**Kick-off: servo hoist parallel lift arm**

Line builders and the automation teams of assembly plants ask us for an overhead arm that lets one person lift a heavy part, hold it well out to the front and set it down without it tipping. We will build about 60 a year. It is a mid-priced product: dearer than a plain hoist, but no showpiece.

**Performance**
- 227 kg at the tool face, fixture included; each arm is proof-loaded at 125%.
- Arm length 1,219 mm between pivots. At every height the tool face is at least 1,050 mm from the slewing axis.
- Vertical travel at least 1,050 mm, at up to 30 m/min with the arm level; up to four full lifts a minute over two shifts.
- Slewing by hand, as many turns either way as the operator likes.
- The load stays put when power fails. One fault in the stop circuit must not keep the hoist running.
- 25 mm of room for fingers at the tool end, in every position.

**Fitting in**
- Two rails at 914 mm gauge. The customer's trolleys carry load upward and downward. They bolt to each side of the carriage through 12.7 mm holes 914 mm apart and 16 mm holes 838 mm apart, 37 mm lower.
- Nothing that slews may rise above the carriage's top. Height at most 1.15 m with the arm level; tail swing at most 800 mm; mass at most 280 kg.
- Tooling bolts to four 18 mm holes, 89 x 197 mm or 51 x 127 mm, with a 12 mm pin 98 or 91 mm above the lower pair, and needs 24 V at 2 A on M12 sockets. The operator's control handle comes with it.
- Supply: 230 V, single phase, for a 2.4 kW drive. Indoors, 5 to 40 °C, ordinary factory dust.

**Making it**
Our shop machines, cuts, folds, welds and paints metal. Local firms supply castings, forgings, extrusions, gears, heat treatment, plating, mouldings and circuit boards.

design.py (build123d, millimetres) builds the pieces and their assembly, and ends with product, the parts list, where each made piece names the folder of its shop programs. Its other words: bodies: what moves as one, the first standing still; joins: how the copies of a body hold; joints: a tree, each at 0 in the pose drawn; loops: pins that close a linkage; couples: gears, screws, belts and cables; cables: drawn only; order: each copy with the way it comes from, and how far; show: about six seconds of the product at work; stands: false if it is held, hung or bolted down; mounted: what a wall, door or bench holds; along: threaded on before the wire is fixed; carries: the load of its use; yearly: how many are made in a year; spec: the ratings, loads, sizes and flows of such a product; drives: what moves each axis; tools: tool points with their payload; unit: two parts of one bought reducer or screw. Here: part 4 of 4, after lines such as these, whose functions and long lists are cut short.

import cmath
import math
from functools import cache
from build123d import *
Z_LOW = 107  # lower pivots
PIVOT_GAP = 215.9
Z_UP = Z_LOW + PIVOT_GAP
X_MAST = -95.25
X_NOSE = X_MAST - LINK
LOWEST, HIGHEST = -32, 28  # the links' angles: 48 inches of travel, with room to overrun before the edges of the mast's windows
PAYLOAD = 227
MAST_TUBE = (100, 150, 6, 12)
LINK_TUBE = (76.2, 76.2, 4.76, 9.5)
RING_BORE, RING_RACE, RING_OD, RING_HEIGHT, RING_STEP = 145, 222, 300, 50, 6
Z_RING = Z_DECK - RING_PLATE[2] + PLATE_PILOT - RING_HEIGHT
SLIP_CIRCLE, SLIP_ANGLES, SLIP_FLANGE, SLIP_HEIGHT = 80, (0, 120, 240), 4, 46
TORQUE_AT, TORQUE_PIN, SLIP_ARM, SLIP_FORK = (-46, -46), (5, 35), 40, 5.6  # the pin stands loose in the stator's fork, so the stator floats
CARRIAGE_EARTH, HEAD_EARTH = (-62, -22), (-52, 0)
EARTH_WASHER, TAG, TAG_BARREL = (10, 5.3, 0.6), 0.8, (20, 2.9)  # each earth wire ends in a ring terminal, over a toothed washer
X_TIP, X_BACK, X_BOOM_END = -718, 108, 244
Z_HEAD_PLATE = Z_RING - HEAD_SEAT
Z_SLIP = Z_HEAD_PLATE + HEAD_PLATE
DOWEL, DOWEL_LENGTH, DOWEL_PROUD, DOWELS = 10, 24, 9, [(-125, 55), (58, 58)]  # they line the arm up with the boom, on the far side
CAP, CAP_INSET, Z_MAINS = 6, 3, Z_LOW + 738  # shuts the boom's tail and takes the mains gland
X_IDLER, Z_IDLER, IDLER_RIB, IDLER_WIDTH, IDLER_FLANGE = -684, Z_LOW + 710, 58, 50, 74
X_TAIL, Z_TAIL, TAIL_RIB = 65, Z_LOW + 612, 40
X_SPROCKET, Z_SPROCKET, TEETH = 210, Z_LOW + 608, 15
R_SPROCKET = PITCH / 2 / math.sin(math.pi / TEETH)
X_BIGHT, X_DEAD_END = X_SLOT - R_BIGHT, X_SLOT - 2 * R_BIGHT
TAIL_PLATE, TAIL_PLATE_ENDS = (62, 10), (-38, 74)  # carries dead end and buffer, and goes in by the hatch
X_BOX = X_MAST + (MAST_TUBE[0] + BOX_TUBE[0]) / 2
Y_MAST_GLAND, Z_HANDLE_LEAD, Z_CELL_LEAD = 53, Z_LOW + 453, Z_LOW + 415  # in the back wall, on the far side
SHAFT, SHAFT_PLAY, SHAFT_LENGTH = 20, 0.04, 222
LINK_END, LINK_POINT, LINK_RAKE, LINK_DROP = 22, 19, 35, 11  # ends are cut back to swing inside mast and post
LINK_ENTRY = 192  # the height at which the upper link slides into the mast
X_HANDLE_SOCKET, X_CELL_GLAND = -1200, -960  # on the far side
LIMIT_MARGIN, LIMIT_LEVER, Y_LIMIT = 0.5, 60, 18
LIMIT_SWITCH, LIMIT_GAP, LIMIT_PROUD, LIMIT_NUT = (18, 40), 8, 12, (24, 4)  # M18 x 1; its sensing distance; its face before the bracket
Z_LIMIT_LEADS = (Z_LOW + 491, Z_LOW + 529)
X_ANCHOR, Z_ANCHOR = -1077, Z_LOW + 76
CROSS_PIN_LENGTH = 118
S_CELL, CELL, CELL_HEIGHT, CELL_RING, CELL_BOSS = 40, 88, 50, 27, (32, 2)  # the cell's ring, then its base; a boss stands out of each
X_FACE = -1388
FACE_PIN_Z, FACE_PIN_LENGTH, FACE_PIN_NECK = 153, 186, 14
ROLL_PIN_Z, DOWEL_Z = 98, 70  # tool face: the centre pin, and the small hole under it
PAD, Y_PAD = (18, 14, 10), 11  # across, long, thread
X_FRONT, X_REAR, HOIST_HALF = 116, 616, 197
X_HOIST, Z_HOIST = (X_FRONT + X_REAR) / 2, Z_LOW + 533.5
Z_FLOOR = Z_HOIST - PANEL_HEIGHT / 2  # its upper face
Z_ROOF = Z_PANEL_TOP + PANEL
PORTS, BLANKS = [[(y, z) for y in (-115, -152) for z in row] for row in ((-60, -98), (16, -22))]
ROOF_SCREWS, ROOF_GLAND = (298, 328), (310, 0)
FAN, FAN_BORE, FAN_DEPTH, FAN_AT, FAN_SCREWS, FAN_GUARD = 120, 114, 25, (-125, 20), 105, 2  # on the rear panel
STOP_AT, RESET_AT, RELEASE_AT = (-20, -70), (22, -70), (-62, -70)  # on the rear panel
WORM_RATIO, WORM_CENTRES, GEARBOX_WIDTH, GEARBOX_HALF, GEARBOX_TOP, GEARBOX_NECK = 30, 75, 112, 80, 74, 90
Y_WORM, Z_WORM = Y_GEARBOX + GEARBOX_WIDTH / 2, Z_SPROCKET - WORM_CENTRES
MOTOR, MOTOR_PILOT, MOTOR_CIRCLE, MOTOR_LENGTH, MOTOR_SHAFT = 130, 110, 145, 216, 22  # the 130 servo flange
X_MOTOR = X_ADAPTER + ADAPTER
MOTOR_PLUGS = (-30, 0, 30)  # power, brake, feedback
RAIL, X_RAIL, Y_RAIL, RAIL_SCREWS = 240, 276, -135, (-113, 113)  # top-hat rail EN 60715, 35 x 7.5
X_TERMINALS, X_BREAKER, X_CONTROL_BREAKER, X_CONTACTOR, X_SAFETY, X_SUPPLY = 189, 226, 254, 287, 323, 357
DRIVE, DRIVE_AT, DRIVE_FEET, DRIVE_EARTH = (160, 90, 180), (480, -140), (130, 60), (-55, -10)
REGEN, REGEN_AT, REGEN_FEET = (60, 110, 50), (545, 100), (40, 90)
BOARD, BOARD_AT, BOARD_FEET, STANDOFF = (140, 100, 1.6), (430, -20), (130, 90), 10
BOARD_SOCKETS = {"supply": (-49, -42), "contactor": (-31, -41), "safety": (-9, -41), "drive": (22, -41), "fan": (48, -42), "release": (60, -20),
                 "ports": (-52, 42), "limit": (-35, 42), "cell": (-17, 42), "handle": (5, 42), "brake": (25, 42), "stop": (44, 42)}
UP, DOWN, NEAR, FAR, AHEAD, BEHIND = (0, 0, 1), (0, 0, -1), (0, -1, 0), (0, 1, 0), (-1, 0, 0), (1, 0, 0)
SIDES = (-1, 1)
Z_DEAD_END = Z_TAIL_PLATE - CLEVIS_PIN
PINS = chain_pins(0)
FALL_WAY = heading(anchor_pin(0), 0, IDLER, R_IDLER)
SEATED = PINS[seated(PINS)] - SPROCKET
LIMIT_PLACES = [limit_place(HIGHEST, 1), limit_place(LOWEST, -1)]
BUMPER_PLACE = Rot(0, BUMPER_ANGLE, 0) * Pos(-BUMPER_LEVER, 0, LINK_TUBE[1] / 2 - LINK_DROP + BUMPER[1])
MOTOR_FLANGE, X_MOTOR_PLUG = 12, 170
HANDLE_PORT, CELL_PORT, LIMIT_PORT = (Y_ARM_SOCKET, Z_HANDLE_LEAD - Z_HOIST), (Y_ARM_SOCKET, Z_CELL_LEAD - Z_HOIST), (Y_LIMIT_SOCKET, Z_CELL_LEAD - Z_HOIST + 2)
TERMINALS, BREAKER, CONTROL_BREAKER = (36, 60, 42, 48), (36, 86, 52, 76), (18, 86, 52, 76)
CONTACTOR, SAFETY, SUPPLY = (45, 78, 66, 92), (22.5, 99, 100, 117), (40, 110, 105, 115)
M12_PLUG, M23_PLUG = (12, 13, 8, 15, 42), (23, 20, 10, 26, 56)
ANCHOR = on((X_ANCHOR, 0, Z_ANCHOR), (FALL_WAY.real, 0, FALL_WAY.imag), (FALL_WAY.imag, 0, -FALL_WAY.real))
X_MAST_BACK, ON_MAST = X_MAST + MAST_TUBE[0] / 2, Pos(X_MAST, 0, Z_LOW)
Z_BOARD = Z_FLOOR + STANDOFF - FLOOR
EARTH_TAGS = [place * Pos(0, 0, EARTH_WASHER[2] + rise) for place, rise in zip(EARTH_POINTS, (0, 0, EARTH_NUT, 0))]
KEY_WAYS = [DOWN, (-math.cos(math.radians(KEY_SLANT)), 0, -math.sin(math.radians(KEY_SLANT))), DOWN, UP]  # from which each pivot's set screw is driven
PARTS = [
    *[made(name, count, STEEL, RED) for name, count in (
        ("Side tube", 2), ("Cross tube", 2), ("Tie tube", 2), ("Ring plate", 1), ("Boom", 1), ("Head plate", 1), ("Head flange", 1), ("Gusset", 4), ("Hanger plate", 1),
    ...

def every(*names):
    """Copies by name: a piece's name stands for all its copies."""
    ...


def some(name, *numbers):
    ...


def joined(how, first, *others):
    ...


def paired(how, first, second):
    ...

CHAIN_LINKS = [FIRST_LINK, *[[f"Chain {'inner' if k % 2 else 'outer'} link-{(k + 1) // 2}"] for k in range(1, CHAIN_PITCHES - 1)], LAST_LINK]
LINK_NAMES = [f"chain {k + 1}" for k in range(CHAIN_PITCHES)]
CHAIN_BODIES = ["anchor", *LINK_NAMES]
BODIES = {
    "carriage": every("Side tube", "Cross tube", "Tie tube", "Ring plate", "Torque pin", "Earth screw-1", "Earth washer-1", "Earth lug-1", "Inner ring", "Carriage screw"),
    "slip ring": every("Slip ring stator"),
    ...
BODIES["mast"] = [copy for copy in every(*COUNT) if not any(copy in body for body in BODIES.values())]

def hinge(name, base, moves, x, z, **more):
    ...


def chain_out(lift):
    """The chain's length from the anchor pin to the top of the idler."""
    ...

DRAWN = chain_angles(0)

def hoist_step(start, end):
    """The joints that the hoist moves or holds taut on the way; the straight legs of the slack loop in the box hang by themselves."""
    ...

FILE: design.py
def stroke(start, end, seconds):
    """The hoist's move, a degree at a time."""
    way = 1 if end > start else -1
    return [{"move": hoist_step(lift, lift + way), "seconds": round(seconds / abs(end - start), 3), "steady": True} for lift in range(start, end, way)]


CHAIN_LEVER = math.degrees(chain_out(-0.5) - chain_out(0.5))  # about 890 with level links
MOTOR_TORQUE, RUNNING_LIMIT, WORM_EFFICIENCY = 7.7, 9, 0.75
SPROCKET_RATIO = round(CHAIN_LEVER / R_SPROCKET, 1)


def put(copies, way=None, travel=0, **more):
    return {"put": every(*copies) if isinstance(copies, list) else every(copies), **({"from": list(way), "travel": travel} if way else {}), **more}


def group(name, *steps):
    return {"group": name, "steps": list(steps)}


def from_both_sides(name, travel, first=1):
    return [put(f"{name}-{first}", NEAR, travel), put(f"{name}-{first + 1}", FAR, travel)]


def pivot_steps(k):
    """Shaft, shims, spacers, flanges and set screw of pivot k."""
    steps = [put(f"Pivot shaft-{k}", NEAR, SHAFT_LENGTH), *from_both_sides("Pivot shim", 70, 2 * k - 1), *from_both_sides("Pivot spacer", 70, 2 * k - 1)]
    for n, way, inward in ((2 * k - 1, NEAR, FAR), (2 * k, FAR, NEAR)):
        steps += [group(f"flange {n}", put(f"Pivot flange-{n}"), put(f"Needle bearing-{n}", inward, 20)), put(f"@flange {n}", way, 55),
                  put(some("Flange screw", 2 * n - 1, 2 * n), way, 20)]
    return [*steps, put(f"Shaft screw-{k}", KEY_WAYS[k - 1], 130)]


def axis_of(place, way=1):
    return tuple(round(way * v, 4) + 0 for v in place.z_axis.direction)


def limit_steps(n, drop):
    """A switch on its bracket goes in by the upper window, before the link; it is set by its slot once the hoist runs."""
    pair, outward, inward = (2 * n - 1, 2 * n), axis_of(LIMIT_PLACES[n - 1]), axis_of(LIMIT_PLACES[n - 1], -1)
    return [group(f"limit {n}", put(f"Limit bracket-{n}"), put(some("Limit clinch nut", *pair), NEAR, 10), put(f"Limit switch-{n}", outward, 30),
                  put(f"Limit nut-{pair[0]}", inward, 25), put(f"Limit nut-{pair[1]}", outward, 30)),
            put(f"@limit {n}", path=[[0, -36, 0], [0, 0, -drop], [-100, 0, 0]]), put(some("Limit washer", *pair), FAR, 10), put(some("Limit screw", *pair), FAR, 15)]


def connecting_steps(n):
    """The pins of a connecting link go in from the side; its cover plate is pressed on, and the pins are riveted over it."""
    return [put(f"Connecting link-{n}", FAR, 45), put(f"Cover plate-{n}", NEAR, 10)]


def cover_steps(n, way):
    """A side cover with its four brackets."""
    inward, first = tuple(-v for v in way), 4 * n - 4
    return [group(f"cover {n}", put(f"Side cover-{n}"), put(some("Cover bracket", *range(first + 1, first + 5)), inward, 30),
                  put(some("Cover clinch nut", first + 1, first + 2), BEHIND, 10), put(some("Cover clinch nut", first + 3, first + 4), AHEAD, 10)),
            put(f"@cover {n}", way, 80), put(some("Cover screw", first + 1, first + 2), AHEAD, 15), put(some("Cover screw", first + 3, first + 4), BEHIND, 15)]


UP_CHAIN, DOWN_CHAIN, OFF_CHAIN = [(round(way.real, 4), 0, round(way.imag, 4)) for way in (FALL_WAY, -FALL_WAY, -1j * FALL_WAY)]
ORDER = [
    put("Ring plate"), put("Cross tube", UP, 70), put("Tie tube", UP, 70), *from_both_sides("Side tube", 50),
    group("head",
          put("Head flange"), put("Boom", UP, 30), put(some("Gusset", 1, 3), NEAR, 60), put(some("Gusset", 2, 4), FAR, 60), put("Head plate", UP, 40), put("Hanger plate", BEHIND, 140),
          put("Boom cap", BEHIND, 20), put("Large gland-2", BEHIND, 15),
          put("Chain track", AHEAD, 750), put("Track screw", DOWN, 25),
          group("idler", put("Idler"), put(["Idler bearing outer-1", "Idler bearing inner-1"], NEAR, 20), put("Inner spacer", FAR, 40),
                put(["Idler bearing outer-2", "Idler bearing inner-2"], FAR, 20), *from_both_sides("Outer spacer", 15)),
          put("@idler", AHEAD, 80), put("Cross pin-1", NEAR, CROSS_PIN_LENGTH), *from_both_sides("Pin collar", 30),
          put("Boom pin-1", NEAR, 100), *from_both_sides("Boom collar", 20),
          group("tail wheel", put("Tail wheel"), *from_both_sides("Tail bush", 25)),
          put("@tail wheel", BEHIND, 220), put("Cross pin-3", NEAR, CROSS_PIN_LENGTH), *from_both_sides("Pin collar", 60, 5),
          group("hoist",
                put("Gearbox plate"), put(["Gearbox case", "Worm wheel", "Worm"], FAR, 20), put("Gearbox screw", NEAR, 40), put("Coupling key-1", FAR, 10),
                put("Motor adapter", BEHIND, 50), put("Adapter screw", BEHIND, 100), put("Coupling", BEHIND, 100),
                group("motor", put(["Motor stator", "Motor rotor"]), put("Coupling key-2", FAR, 10)), put("@motor", BEHIND, 60), put("Motor screw", BEHIND, 40),
                put("Guide shim", NEAR, 10), put("Chain guide", NEAR, 20), put("Guide sleeve", NEAR, 75), put("Guide screw", NEAR, 90),
                group("shaft", put("Sprocket shaft"), put("Key-1", (SEATED.real, 0, SEATED.imag), 10), put("Sprocket", FAR, 210), put("Hub spacer", FAR, 170),
                      put("Wheel key", (SEATED.real, 0, SEATED.imag), 10), put(["Shaft bearing outer", "Shaft bearing inner"], NEAR, 20)),
                put("@shaft", NEAR, 220), put("End washer", FAR, 10), put("End screw", FAR, 30), put("Pillar", NEAR, 100),
                put("Bearing plate", NEAR, 30), put("Pillar screw", NEAR, 140), put("Slot shield", AHEAD, 10), put("Shield screw", AHEAD, 15),
                group("floor", put("Hoist floor"), put("Standoff", DOWN, 15), put("DIN rail", UP, 10), put("Rail screw", DOWN, 15), put("Rail nut", UP, 15),
                      put(["Power supply", "Safety relay", "Contactor", "Control breaker", "Breaker", "Terminals"], UP, 20),
                      put(["Servo drive", "Regeneration unit"], UP, 30), put("Unit screw", DOWN, 15), put("Earth stud", DOWN, 20),
                      *[put(name, UP, 20) for name in ("Earth washer-3", "Earth nut-1", "Earth lug-3", "Earth nut-2", "Earth washer-4", "Earth lug-4", "Earth screw-3")],
                      put("Interface board", UP, 20), put("Board screw", UP, 15)),
                put("@floor", DOWN, 200), put("Foot screw", DOWN, 20),
                group("front", put("Front panel"), put(some("Panel clinch nut", 1, 2), UP, 10), put(some("Panel clinch nut", 6, 7), DOWN, 10),
                      put(["Tool port", "Arm socket", "Cell socket", "Limit socket", "Blanking plug"], AHEAD, 20), put([*some("Panel nut", *range(1, 11)), "Socket nut"], BEHIND, 20)),
                group("rear", put("Rear panel"), put(some("Panel clinch nut", 3, 4, 5), UP, 10), put(some("Panel clinch nut", 8, 9, 10), DOWN, 10),
                      put(["Stop button", "Reset button", "Release switch"], BEHIND, 35), put(some("Panel nut", 11, 12, 13), AHEAD, 35),
                      put("Fan", AHEAD, 30), put("Fan guard", BEHIND, 10), put("Fan screw", BEHIND, 40), put("Fan nut", AHEAD, 15)),
                put("@front", AHEAD, 40), put("@rear", BEHIND, 40), put("Floor screw", DOWN, 15),
                group("top", put("Top cover"), put("Option clinch nut", DOWN, 10), put("Option screw", UP, 15), put("Large gland-1", UP, 15), put("Gland nut", DOWN, 15)),
                put("@top", UP, 30), put("Top screw", UP, 15), put("Roof screw", UP, 20)),
          put("@hoist", BEHIND, 150), put("Hanger screw", UP, 40),
          put(["Outer ring", "Inner ring"], UP, 20), put("Ring screw", UP, 70), put(["Slip ring rotor", "Slip ring stator"], UP, 60), put("Slip ring screw", UP, 70),
          *[put(f"Earth {name}-2", UP, 20) for name in ("washer", "lug", "screw")]),
    put("Torque pin", UP, 40), put("@head", DOWN, 40), put("Carriage screw", UP, 50), *[put(f"Earth {name}-1", UP, 20) for name in ("washer", "lug", "screw")],
    group("arm",
          put("Mast"), put("Bumper bar", DOWN, 170), put("Chain box", BEHIND, 20), put("Mast flange", UP, 20), put("Box floor", DOWN, 20), put("Mast dowel", UP, 20),
          put(["Large gland-3", *some("Small gland", 2, 3, 4)], BEHIND, 15), put("Bumper", axis_of(BUMPER_PLACE, -1), 70), *limit_steps(1, 70), *limit_steps(2, -70),
          group("upper link", put("End plate-1"), put("Fork tube", BEHIND, 20), put("End plate-2", BEHIND, 20), put("Front stub", AHEAD, 20), put("Rear stub", BEHIND, 20),
                put(some("Link sleeve", 2, 4), NEAR, 110)),
          put("@upper link", path=[[0, 0, LINK_ENTRY - PIVOT_GAP], [-120, 0, 0]]), *pivot_steps(2),
          group("post", put("Nose post"), put(some("Post weld nut", 1, 3), FAR, 15), put(some("Post weld nut", 2, 4), NEAR, 15)),
          put("@post", DOWN, 120), *pivot_steps(4),
          group("lower link", put("Lower link"), put(some("Link sleeve", 1, 3), NEAR, 110), put("Anchor lug", UP, 20), put(["Handle socket", "Small gland-1"], FAR, 20)),
          put("@lower link", DOWN, 220), *pivot_steps(1), *pivot_steps(3),
          group("anchor", put("Load cell"), put("Cell base", UP_CHAIN, 20), put("Cell screw", DOWN_CHAIN, 50),
                group("rod end", put(["Rod end", "Rod end ball"]), put("Rod end nut", UP_CHAIN, 60)), put("@rod end", DOWN_CHAIN, 50),
                put("Cell guard", OFF_CHAIN, 15), put("Guard screw", OFF_CHAIN, 15), put("Clevis nut", UP_CHAIN, 30), put("Chain clevis-1", UP_CHAIN, 25)),
          put("@anchor", UP_CHAIN, 260), put("Eye spacer", AHEAD, 90), put("Cross pin-2", NEAR, CROSS_PIN_LENGTH), *from_both_sides("Pin collar", 30, 3),
          group("tool face", put("Tool channel"), *from_both_sides("Adjuster ear", 20), put(["Pin boss", "Jack weld nut"], BEHIND, 15), put("Centre pin", AHEAD, 20)),
          put("@tool face", AHEAD, 90), put("Face pin", NEAR, FACE_PIN_LENGTH), put("Keeper plate", DOWN, 15), put("Leg shim", BEHIND, 40),
          put(some("Lock washer", 1, 3), NEAR, 10), put(some("Lock washer", 2, 4), FAR, 10),
          put(some("Keeper screw", 1, 2) + some("Lock screw", 1, 3), NEAR, 30), put(some("Keeper screw", 3, 4) + some("Lock screw", 2, 4), FAR, 30),
          put("Jack screw", AHEAD, 50), put("Jack washer", AHEAD, 60), put(some("Jack nut", 1, 2), AHEAD, 60), put("Jack nut-3", AHEAD, 50), *from_both_sides("Adjuster screw", 90),
          put("Thrust pad-1", path=[[0, PAD[2] + 1, 0], [-30, 0, 0]]), put("Thrust pad-2", path=[[0, -PAD[2] - 1, 0], [-30, 0, 0]])),
    put("@arm", path=[[0, 0, -DOWEL_PROUD - 3], [-40, 0, 0], [0, 0, -510]]),
    *[put(some(name, first, first + 2, first + 4), path=[[0, 0, rise], [0, side * 160, 0]])
      for name, rise in (("Mast bolt", -65), ("Mast nut", 28)) for first, side in enumerate(SIDES, 1)],
    put(["Arm plug", "Cell plug", "Limit plug"], AHEAD, 15),
    # The dead end is made up on the bench, on the last link of the cut length, and goes up through the hatch with the chain hanging from it.
    group("dead end", put(CHAIN_LINKS[-2]), put("Centre plates-2", BEHIND, 20), put("Chain clevis-2", UP, 20), *connecting_steps(2),
          put("Tail plate", UP, 10), put("Clevis screw", UP, 30), put("Stop buffer", DOWN, 20), put("Buffer screw", UP, 25)),
    put("@dead end", path=[[0, 0, -100], [X_BOX - sum(TAIL_PLATE_ENDS) / 2, 0, 0], [0, 0, -520]]), put("Tail screw", DOWN, 30),
    # With the links propped level and a handle plugged in, the hoist can be jogged. A draw wire, laid as the boom was fitted out, pulls the chain's bare
    # end up through the hatch, over the tail wheel, round the sprocket and out at the boom's tip.
    put(every("Chain inner link")[:-1], in_place="threaded"), put("Chain outer link", in_place="threaded"),
    put("Centre plates-1", tuple(-v for v in OFF_CHAIN), 150), *connecting_steps(1),
    put("Box lid", DOWN, 10), put("Lid screw", DOWN, 15),
    *cover_steps(1, NEAR), *cover_steps(2, FAR),
]


def lead(d, *points, finish="black rubber"):
    """A cable through (point, way) on the mast, or (body, point, way)."""
    return {"d": d, "finish": finish, "through": [[point[0] if len(point) > 2 else "mast", [round(v, 1) for v in point[-2]], list(point[-1])] for point in points]}


def jumper(d, start, end, top):
    """A lead that rises from one terminal and comes down on another."""
    return lead(d, (start, UP), (((start[0] + end[0]) / 2, (start[1] + end[1]) / 2, Z_FLOOR + top), (end[0] - start[0], end[1] - start[1], 0)), (end, DOWN))


def terminal(x, unit, side, shift=0):
    return (x + shift, Y_RAIL + side * (22 + unit[1] / 2) / 2, Z_FLOOR + unit[2])


def socket(name):
    return (BOARD_AT[0] + BOARD_SOCKETS[name][0], BOARD_AT[1] + BOARD_SOCKETS[name][1], Z_BOARD + BOARD[2])


def drive_plug(x):
    return (DRIVE_AT[0] + x, DRIVE_AT[1] + 20, Z_FLOOR + DRIVE[2] + 12)


def motor_lead(d, start, plug, x, z):
    """From a terminal up and across to one of the motor's sockets."""
    end = (X_MOTOR + X_MOTOR_PLUG - 49, Y_WORM + MOTOR_PLUGS[plug], Z_WORM + MOTOR / 2 + 11)
    return lead(d, (start, UP), ((x + 10, -40, z), FAR), ((x, end[1] - 40, end[2] + 4), FAR), (end, BEHIND))


def down_the_mast(plug, port, bend, y_upper, y_lower):
    """From a plug on the front panel into the mast, beside the upper link, behind the lower pivot and into the lower link."""
    wall, z = X_MAST_BACK - MAST_TUBE[2], Z_HOIST + port[1]
    return [plug_tail(plug, port), *[((x, Y_MAST_GLAND, z), AHEAD) for x in (X_MAST_BACK + 25, wall - 2)],
            ((wall - 2 - bend, Y_MAST_GLAND, z - bend), DOWN), *[((wall - 9, y_upper, Z_UP + rise), DOWN) for rise in (50, -50)],
            ((wall - 7, y_lower, Z_LOW + 10), DOWN), ("lower link", (X_MAST - 5, y_lower, Z_LOW - 31), AHEAD)]


def to_front_panel(d, name, port, rise=6):
    """From the board, under the gearbox, to the back of a socket."""
    (x, y, _), z = socket(name), Z_HOIST + port[1]
    return lead(d, (socket(name), UP), ((x - 16, y + 38, z + rise), (-3, 5, 0)), ((x - 70, port[0], z), AHEAD), ((X_FRONT + 12, port[0], z), AHEAD))


def plug_tail(plug, port, shift=0):
    _, height, grip, _, length = plug
    return (X_FRONT - height + grip - length, port[0], Z_HOIST + port[1] + shift), AHEAD

def limit_lead(n, shift, *inside):
    """From the limit plug through gland n, and by the points inside the mast to the back of switch n."""
    z, place = Z_LIMIT_LEADS[n - 1], LIMIT_PLACES[n - 1]
    end = ON_MAST * place * Pos(0, 0, LIMIT_SWITCH[1] - LIMIT_PROUD)
    return lead(4, plug_tail(M12_PLUG, LIMIT_PORT, shift), ((25 + 4 * shift, 112, z - 35), (-1, -1, 2)), *[((X_MAST_BACK + x, Y_MAST_GLAND, z), AHEAD) for x in (25, -8)],
                *inside, (tuple(end.position), axis_of(place, -1)))


def behind_button(name, at):
    return lead(4, (socket(name), UP), ((520, (socket(name)[1] + at[0]) / 2, Z_FLOOR + 62), (2, 0, 1)), ((X_REAR - 26, at[0], Z_HOIST + at[1]), BEHIND))


def earth_wire(*points):
    return lead(3, *points, finish="#b5c62a plastic")


def earth(body, k, *points):
    """A green and yellow wire through the points, into the barrel of earth lug k."""
    end = EARTH_TAGS[k - 1] * Pos(TAG_BARREL[0], 0, TAG_BARREL[1])
    into = [0 - round(v, 3) for v in end.x_axis.direction]
    return earth_wire(*[(body, *point) for point in (*points, (tuple(end.position), into))])


# Supply rails
#   230 V, 16 A: slip ring, terminals, breaker. Its load side feeds the servo drive (12 A, 30 A peak) through the contactor, and the 24 V supply
#     through the 4 A control breaker; with the breaker open only the terminals and its own line side are live.
#   24 V, 5 A: power supply to the interface board, which feeds the drive's controller (0.6 A), the safety relay (0.1 A) and through it brake (0.9 A) and
#     contactor coil (0.2 A), the fan (0.3 A), and on fuses of their own the tool ports (2 A), and handle and limit switches (0.5 A).
#   5 V, 50 mA: the board's regulator, for the load cell's bridge and its amplifier.
# Loads and inputs; no two plugs on the board are alike
#   Motor: the drive's power plug, 4 x 2.5 mm2. Encoder: the drive's feedback plug. Shunt: the drive's DC link, 3 x 1.5 mm2.
#   Brake: a contact of the safety relay, then the board's brake relay, which the drive switches and its ready contact feeds. Fan: the board's 24 V.
#   Load cell: the board's amplifier, then the drive's analogue input; the controller refuses to lift more than 110% of the rated load.
#   Handle, by the M23 sockets: two opposed demands that the drive compares, a hold-to-run enable, and both channels of its stop button.
#   Limit switches: each holds a relay on the board, and the two in series feed both safe-torque-off inputs and the brake; so either limit, or a broken lead,
#     stops the hoist whatever encoder and controller do. The key switch bridges the relays while it is held, and the drive, which reads both
#     switches, then only crawls away from the one that is open.
#   Tool ports: 24 V, a part-present input, and an output that must be switched on to open a gripper.
# Emergency stop
#   The buttons on the rear panel and the handle each break both channels of the safety relay, and nothing else lies in them.
#   Its four contacts cut both safe-torque-off inputs, the contactor's coil and the brake. Only the reset button closes them again,
#   and only while the contactor's mirror contact shows that it has dropped; it needs nothing of the drive.
#   A trip of the drive opens its ready contact, which drops the brake and leaves the safety relay closed; the reset button's second contact clears it.
# Earth: the slip ring's own two earth leads go to carriage and head. From the earth terminals a wire of 2.5 mm2 goes to each of the hoist's floor,
#   the drive's earth screw, the supply's earth terminal and its 0 V. The earth cores of motor and shunt end in the drive's plugs.
#   Only 24 V and less goes down the mast.
CABLES = [
    lead(9, ((0, 0, Z_SLIP), DOWN), *[((x, 0, Z_HEAD_PLATE - 16), BEHIND) for x in (28, 150)], *[((x, 0, Z_MAINS), BEHIND) for x in (X_BOOM_END - 4, X_BOOM_END + CAP + 28)],
         *[((*ROOF_GLAND, z), DOWN) for z in (Z_ROOF + 22, Z_ROOF - 30, Z_FLOOR + 150)], ((252, -60, Z_FLOOR + 104), (-1, -0.7, -0.3)), (terminal(X_TERMINALS, TERMINALS, 1, 9), DOWN)),
    earth("carriage", 1, ((-12.3, -4.4, Z_SLIP + SLIP_HEIGHT + 9), (*CARRIAGE_EARTH, 0))), earth("mast", 2, ((-32.5, 32.5, Z_SLIP + SLIP_FLANGE / 2), (-1, 1, 0))),
    jumper(6, terminal(X_TERMINALS, TERMINALS, -1, 9), terminal(X_BREAKER, BREAKER, -1, 9), 73),
    jumper(6, terminal(X_BREAKER, BREAKER, 1, -9), terminal(X_CONTACTOR, CONTACTOR, 1, 2), 104),
    jumper(4, terminal(X_BREAKER, BREAKER, 1, 3), terminal(X_CONTROL_BREAKER, CONTROL_BREAKER, 1), 64.5),
    lead(4, (terminal(X_CONTROL_BREAKER, CONTROL_BREAKER, -1), UP), ((X_CONTACTOR, -180, Z_FLOOR + 135), (2, 0, 1)), ((X_SAFETY + 10, -180, Z_FLOOR + 145), BEHIND),
         (terminal(X_SUPPLY, SUPPLY, -1), DOWN)),
    lead(7, (terminal(X_CONTACTOR, CONTACTOR, -1), UP), ((X_CONTACTOR + 14, -150, Z_FLOOR + 170), (1, 0, 3)), ((385, -130, Z_FLOOR + 240), BEHIND), (drive_plug(-54), DOWN)),
    earth("mast", 3, (terminal(X_TERMINALS, TERMINALS, 1, -2), UP), ((X_TERMINALS, -96, Z_FLOOR + 58), FAR), ((X_TERMINALS + 10, -84, Z_FLOOR + 35), (1, 0, -2))),
    earth("mast", 4, (terminal(X_TERMINALS, TERMINALS, -1, -14), UP), ((X_BREAKER, -172, Z_FLOOR + 170), (2, 0, 1)), ((X_SAFETY, -172, Z_FLOOR + 184), BEHIND)),
    earth_wire((terminal(X_TERMINALS, TERMINALS, -1, -8), UP), ((X_BREAKER, -180, Z_FLOOR + 145), (2, 0, 1)), ((X_SAFETY + 15, -180, Z_FLOOR + 160), BEHIND),
               (terminal(X_SUPPLY, SUPPLY, -1, 12), DOWN)),
    earth_wire((terminal(X_TERMINALS, TERMINALS, 1, -14), UP), ((X_BREAKER, -125, Z_FLOOR + 130), (3, 0, 1)), ((X_SAFETY + 20, -125, Z_FLOOR + 140), BEHIND),
               (terminal(X_SUPPLY, SUPPLY, 1, 12), DOWN)),
    lead(5, (terminal(X_SUPPLY, SUPPLY, 1), UP), ((369, -74, Z_FLOOR + 130), (17, 22, 0)), (socket("supply"), DOWN)),
    lead(5, (terminal(X_CONTACTOR, CONTACTOR, 1, 15), UP), ((318, -62, Z_FLOOR + 96), (1, 2, 0)), ((380, -40, Z_FLOOR + 70), (2, -1, -2)), (socket("contactor"), DOWN)),
    lead(8, (terminal(X_SAFETY, SAFETY, 1), UP), ((372, -72, Z_FLOOR + 165), (2, 1, 0)), (socket("safety"), DOWN)),
    lead(8, (socket("drive"), UP), ((512, -62, Z_FLOOR + 150), (1, 0, 5)), ((514, -91, Z_FLOOR + 220), NEAR), (drive_plug(34), DOWN)),
    lead(6, (drive_plug(-36), UP), ((470, -70, Z_FLOOR + 215), (1, 2, -0.5)), ((540, -10, Z_FLOOR + 130), (0, 1, -2)), ((REGEN_AT[0], REGEN_AT[1] - REGEN[1] / 2, Z_FLOOR + 35), FAR)),
    motor_lead(9, drive_plug(0), 0, 462, Z_FLOOR + 250),
    motor_lead(6, drive_plug(54), 2, 420, Z_FLOOR + 286),
    lead(5, (socket("brake"), UP), ((450, 25, Z_FLOOR + 190), UP), ((442, 80, Z_WORM + 76), FAR), ((X_MOTOR + X_MOTOR_PLUG - 49, Y_WORM, Z_WORM + MOTOR / 2 + 11), BEHIND)),
    lead(3, (socket("fan"), UP), ((560, -46, Z_FLOOR + 110), (1, 0, 1)), ((X_REAR - 14, FAN_AT[0] + FAN / 2, Z_HOIST + FAN_AT[1] - 20), NEAR)),
    behind_button("stop", STOP_AT), behind_button("stop", RESET_AT), behind_button("release", RELEASE_AT),
    *[lead(4, (socket("ports"), UP), ((330, 5 - 5 * k, Z_FLOOR + 45 + 6 * k), AHEAD), ((200, -5 - 5 * k, Z_FLOOR + 45 + 6 * k), AHEAD),
           ((152, y + 35, Z_HOIST + z), NEAR), ((X_FRONT + 12, y, Z_HOIST + z), AHEAD)) for k, (y, z) in enumerate(PORTS)],
    to_front_panel(7, "handle", HANDLE_PORT), to_front_panel(5, "cell", CELL_PORT), to_front_panel(4, "limit", LIMIT_PORT, 18),
    limit_lead(1, -2, ((X_MAST + 8, Y_LIMIT, Z_UP + 190), DOWN)),
    limit_lead(2, 2, ((X_MAST + 20, 0, Z_LIMIT_LEADS[1] - 20), (0, -2, -1)), *[((X_MAST + 36, -52, Z_UP + rise), DOWN) for rise in (200, -70)],
               ((X_MAST + 22, -12, Z_LOW + 80), (-1, 3, 0))),
    lead(9, *down_the_mast(M23_PLUG, HANDLE_PORT, 32, 49, 4), ("lower link", (X_HANDLE_SOCKET + 44, -18, Z_LOW - LINK_DROP), AHEAD),
         ("lower link", (X_HANDLE_SOCKET, LINK_TUBE[0] / 2 - 12, Z_LOW - LINK_DROP), FAR)),
    lead(5, *down_the_mast(M12_PLUG, CELL_PORT, 17, 61, 20), ("lower link", (X_CELL_GLAND + 24, 6, Z_LOW - LINK_DROP), AHEAD),
         *[("lower link", (X_CELL_GLAND, y, Z_LOW - LINK_DROP), FAR) for y in (28, 62)], ("lower link", (X_CELL_GLAND - 45, 92, Z_LOW + 55), (-2, 0, 3)),
         ("anchor", tuple((ANCHOR * Pos(0, CELL / 2 + 8, S_CELL + 12)).position), NEAR)),
]

product = {
    "name": "Servo hoist parallel lift arm, 227 kg",
    "yearly": 60,
    "pieces": {name: piece for name, _, piece in PARTS},
    "bodies": BODIES,
    "joins": [
        # MIG fillet and flare welds; the cover brackets are spot welded.
        # The head plate's 6 mm fillets are returned round the boom's tongues and the gussets' edges.
        *joined("weld", "Cross tube", "Side tube", "Tie tube", "Ring plate"), *joined("weld", "Tie tube", "Ring plate"),
        *joined("weld", "Boom", "Head plate", "Head flange", "Gusset", "Hanger plate", "Boom cap"), *joined("weld", "Gusset", "Head plate", "Head flange"),
        *joined("weld", "Mast", "Mast flange", "Chain box", "Bumper bar"), *joined("weld", "Chain box", "Mast flange", "Box floor"),
        *joined("weld", "Lower link", "Link sleeve-1", "Link sleeve-3", "Anchor lug"), *joined("weld", "End plate", "Fork tube"),
        *joined("weld", "Front stub", "End plate-1", "Link sleeve-4"), *joined("weld", "Rear stub", "End plate-2", "Link sleeve-2"),
        *joined("weld", "Tool channel", "Adjuster ear", "Pin boss", "Jack weld nut"), *joined("weld", "Nose post", "Post weld nut"),
        *joined("weld", "Side cover-1", *some("Cover bracket", 1, 2, 3, 4)), *joined("weld", "Side cover-2", *some("Cover bracket", 5, 6, 7, 8)),
        *paired("press", "Pivot flange", "Needle bearing"), *paired("press", "Cover bracket", "Cover clinch nut"),
        *joined("press", "Front panel", *some("Panel clinch nut", 1, 2, 6, 7)), *joined("press", "Rear panel", *some("Panel clinch nut", 3, 4, 5, 8, 9, 10)),
        *joined("press", "Hoist floor", "Standoff"), *joined("press", "Centre pin", "Tool channel", "Pin boss"),
        *joined("press", "Tail wheel", "Tail bush"), *joined("press", "Idler", "Idler bearing outer"),
        *joined("press", "Sprocket shaft", "Shaft bearing inner"), *joined("press", "Mast flange", "Mast dowel"), *joined("press", "Ring plate", "Torque pin"),
        *joined("press", "Top cover", "Option clinch nut"), *paired("press", "Connecting link", "Cover plate"),
        *joined("press", "Limit bracket-1", *some("Limit clinch nut", 1, 2)), *joined("press", "Limit bracket-2", *some("Limit clinch nut", 3, 4)),
        *joined("clamp", "Cross pin-1", "Pin collar-1", "Pin collar-2"), *joined("clamp", "Cross pin-2", "Pin collar-3", "Pin collar-4"),
        *joined("clamp", "Cross pin-3", "Pin collar-5", "Pin collar-6"), *joined("clamp", "Boom pin", "Boom collar"),
        *joined("clamp", "Coupling", "Worm", "Motor rotor"),
        *joined("snap", "DIN rail", "Terminals", "Breaker", "Control breaker", "Contactor", "Safety relay", "Power supply"),
    ],
    "joints": [
        # The slew is pushed round by hand, and has neither drive nor brake.
        {"name": "slew", "type": "hinge", "on": "carriage", "moves": "mast", "at": [0, 0, Z_RING + RING_HEIGHT / 2], "axis": [0, 0, 1]},
        {"name": "slip ring", "type": "hinge", "on": "mast", "moves": "slip ring", "at": [0, 0, Z_SLIP + SLIP_HEIGHT / 2], "axis": [0, 0, 1]},
        hinge("lift", "mast", "lower link", X_MAST, Z_LOW, range=[LOWEST, HIGHEST]),
        hinge("upper pivot", "mast", "upper link", X_MAST, Z_UP),
        hinge("nose pivot", "lower link", "nose", X_NOSE, Z_LOW),
        hinge("idler", "mast", "idler", X_IDLER, Z_IDLER),
        hinge("tail wheel", "mast", "tail wheel", X_TAIL, Z_TAIL),
        hinge("sprocket", "mast", "sprocket", X_SPROCKET, Z_SPROCKET),
        {"name": "rotor", "type": "hinge", "on": "mast", "moves": "rotor", "at": [X_MOTOR, Y_WORM, Z_WORM], "axis": [1, 0, 0]},
        hinge("anchor", "lower link", "anchor", X_ANCHOR, Z_ANCHOR, range=[-15, 18], limp=True),
        *[hinge(name, before, name, pin.real, pin.imag, range=[-60 - round(DRAWN[name]), 60 - round(DRAWN[name])], limp=True) for before, name, pin in zip(CHAIN_BODIES, LINK_NAMES, PINS)],
    ],
    # The chain's last link is pinned to the dead end's clevis. The slip ring's stator rides on its rotor, and the carriage's pin in its fork keeps it from turning.
    "loops": [{"between": ["upper link", "nose"], "at": [X_NOSE, 0, Z_UP], "axis": [0, 1, 0]},
              {"between": [LINK_NAMES[-1], "mast"], "at": [X_DEAD_END, 0, Z_DEAD_END], "axis": [0, 1, 0]},
              {"between": ["slip ring", "carriage"], "type": "slot", "at": [*TORQUE_AT, Z_SLIP + SLIP_ARM - 3], "axis": [0, 0, 1], "along": [-1, -1, 0]}],
    # From the sprocket on, the chain's links carry the drive to the lift. The ratio runs from 19.9 at the lowest height to 25.0 at the highest.
    "couples": [{"follows": "rotor", "drive": "sprocket", "ratio": WORM_RATIO, "between": ["Worm-1", "Worm wheel-1"], "unit": True}],
    # With level links. Rated: the motor through worm, sprocket and chain. Speed: 30 m/min at the nose.
    # Peak: the drive limits the running motor to 9 N m, which is 5.3 kN in the chain. Below 300 rpm it allows 13 N m, as the worm starts at an efficiency
    # of only 0.44: that gives the sprocket 172 N m, where 110% of the rated load asks 149. Even at 0.75 it is 293 N m and 7.7 kN, within gearbox and chain.
    # Of the brake's 15 N m most goes to stop the rotor: an emergency stop at full load and speed puts 250 N m on the wheel, for 0.06 s.
    "drives": [{"joint": "lift", "by": ["Motor stator-1", "Motor rotor-1"], "rated": round(MOTOR_TORQUE * WORM_RATIO * WORM_EFFICIENCY * SPROCKET_RATIO, -1),
                "peak": round(RUNNING_LIMIT * WORM_RATIO * WORM_EFFICIENCY * SPROCKET_RATIO, -1), "speed": 23.5, "brake": True}],
    "tools": [{"on": "Tool channel-1", "at": [X_FACE, 0, Z_LOW + ROLL_PIN_Z], "payload_kg": PAYLOAD}],
    "cables": CABLES,
    "order": ORDER,
    "show": [{"move": {"slew": 40}, "seconds": 0.6}, *stroke(0, LOWEST, 1.4), *stroke(LOWEST, HIGHEST, 2.6), {"move": {"slew": -50}, "seconds": 1}, *stroke(HIGHEST, 0, 1.2)],
    "carries": [{"on": ["Tool channel-1"], "newtons": round(PAYLOAD * 9.81)}],
    "stands": False,
    "mounted": every("Side tube"),
    "spec": {"grams": 220000, "size": [2095, 953, 1000], "volts": 230, "watts": 2400},
}
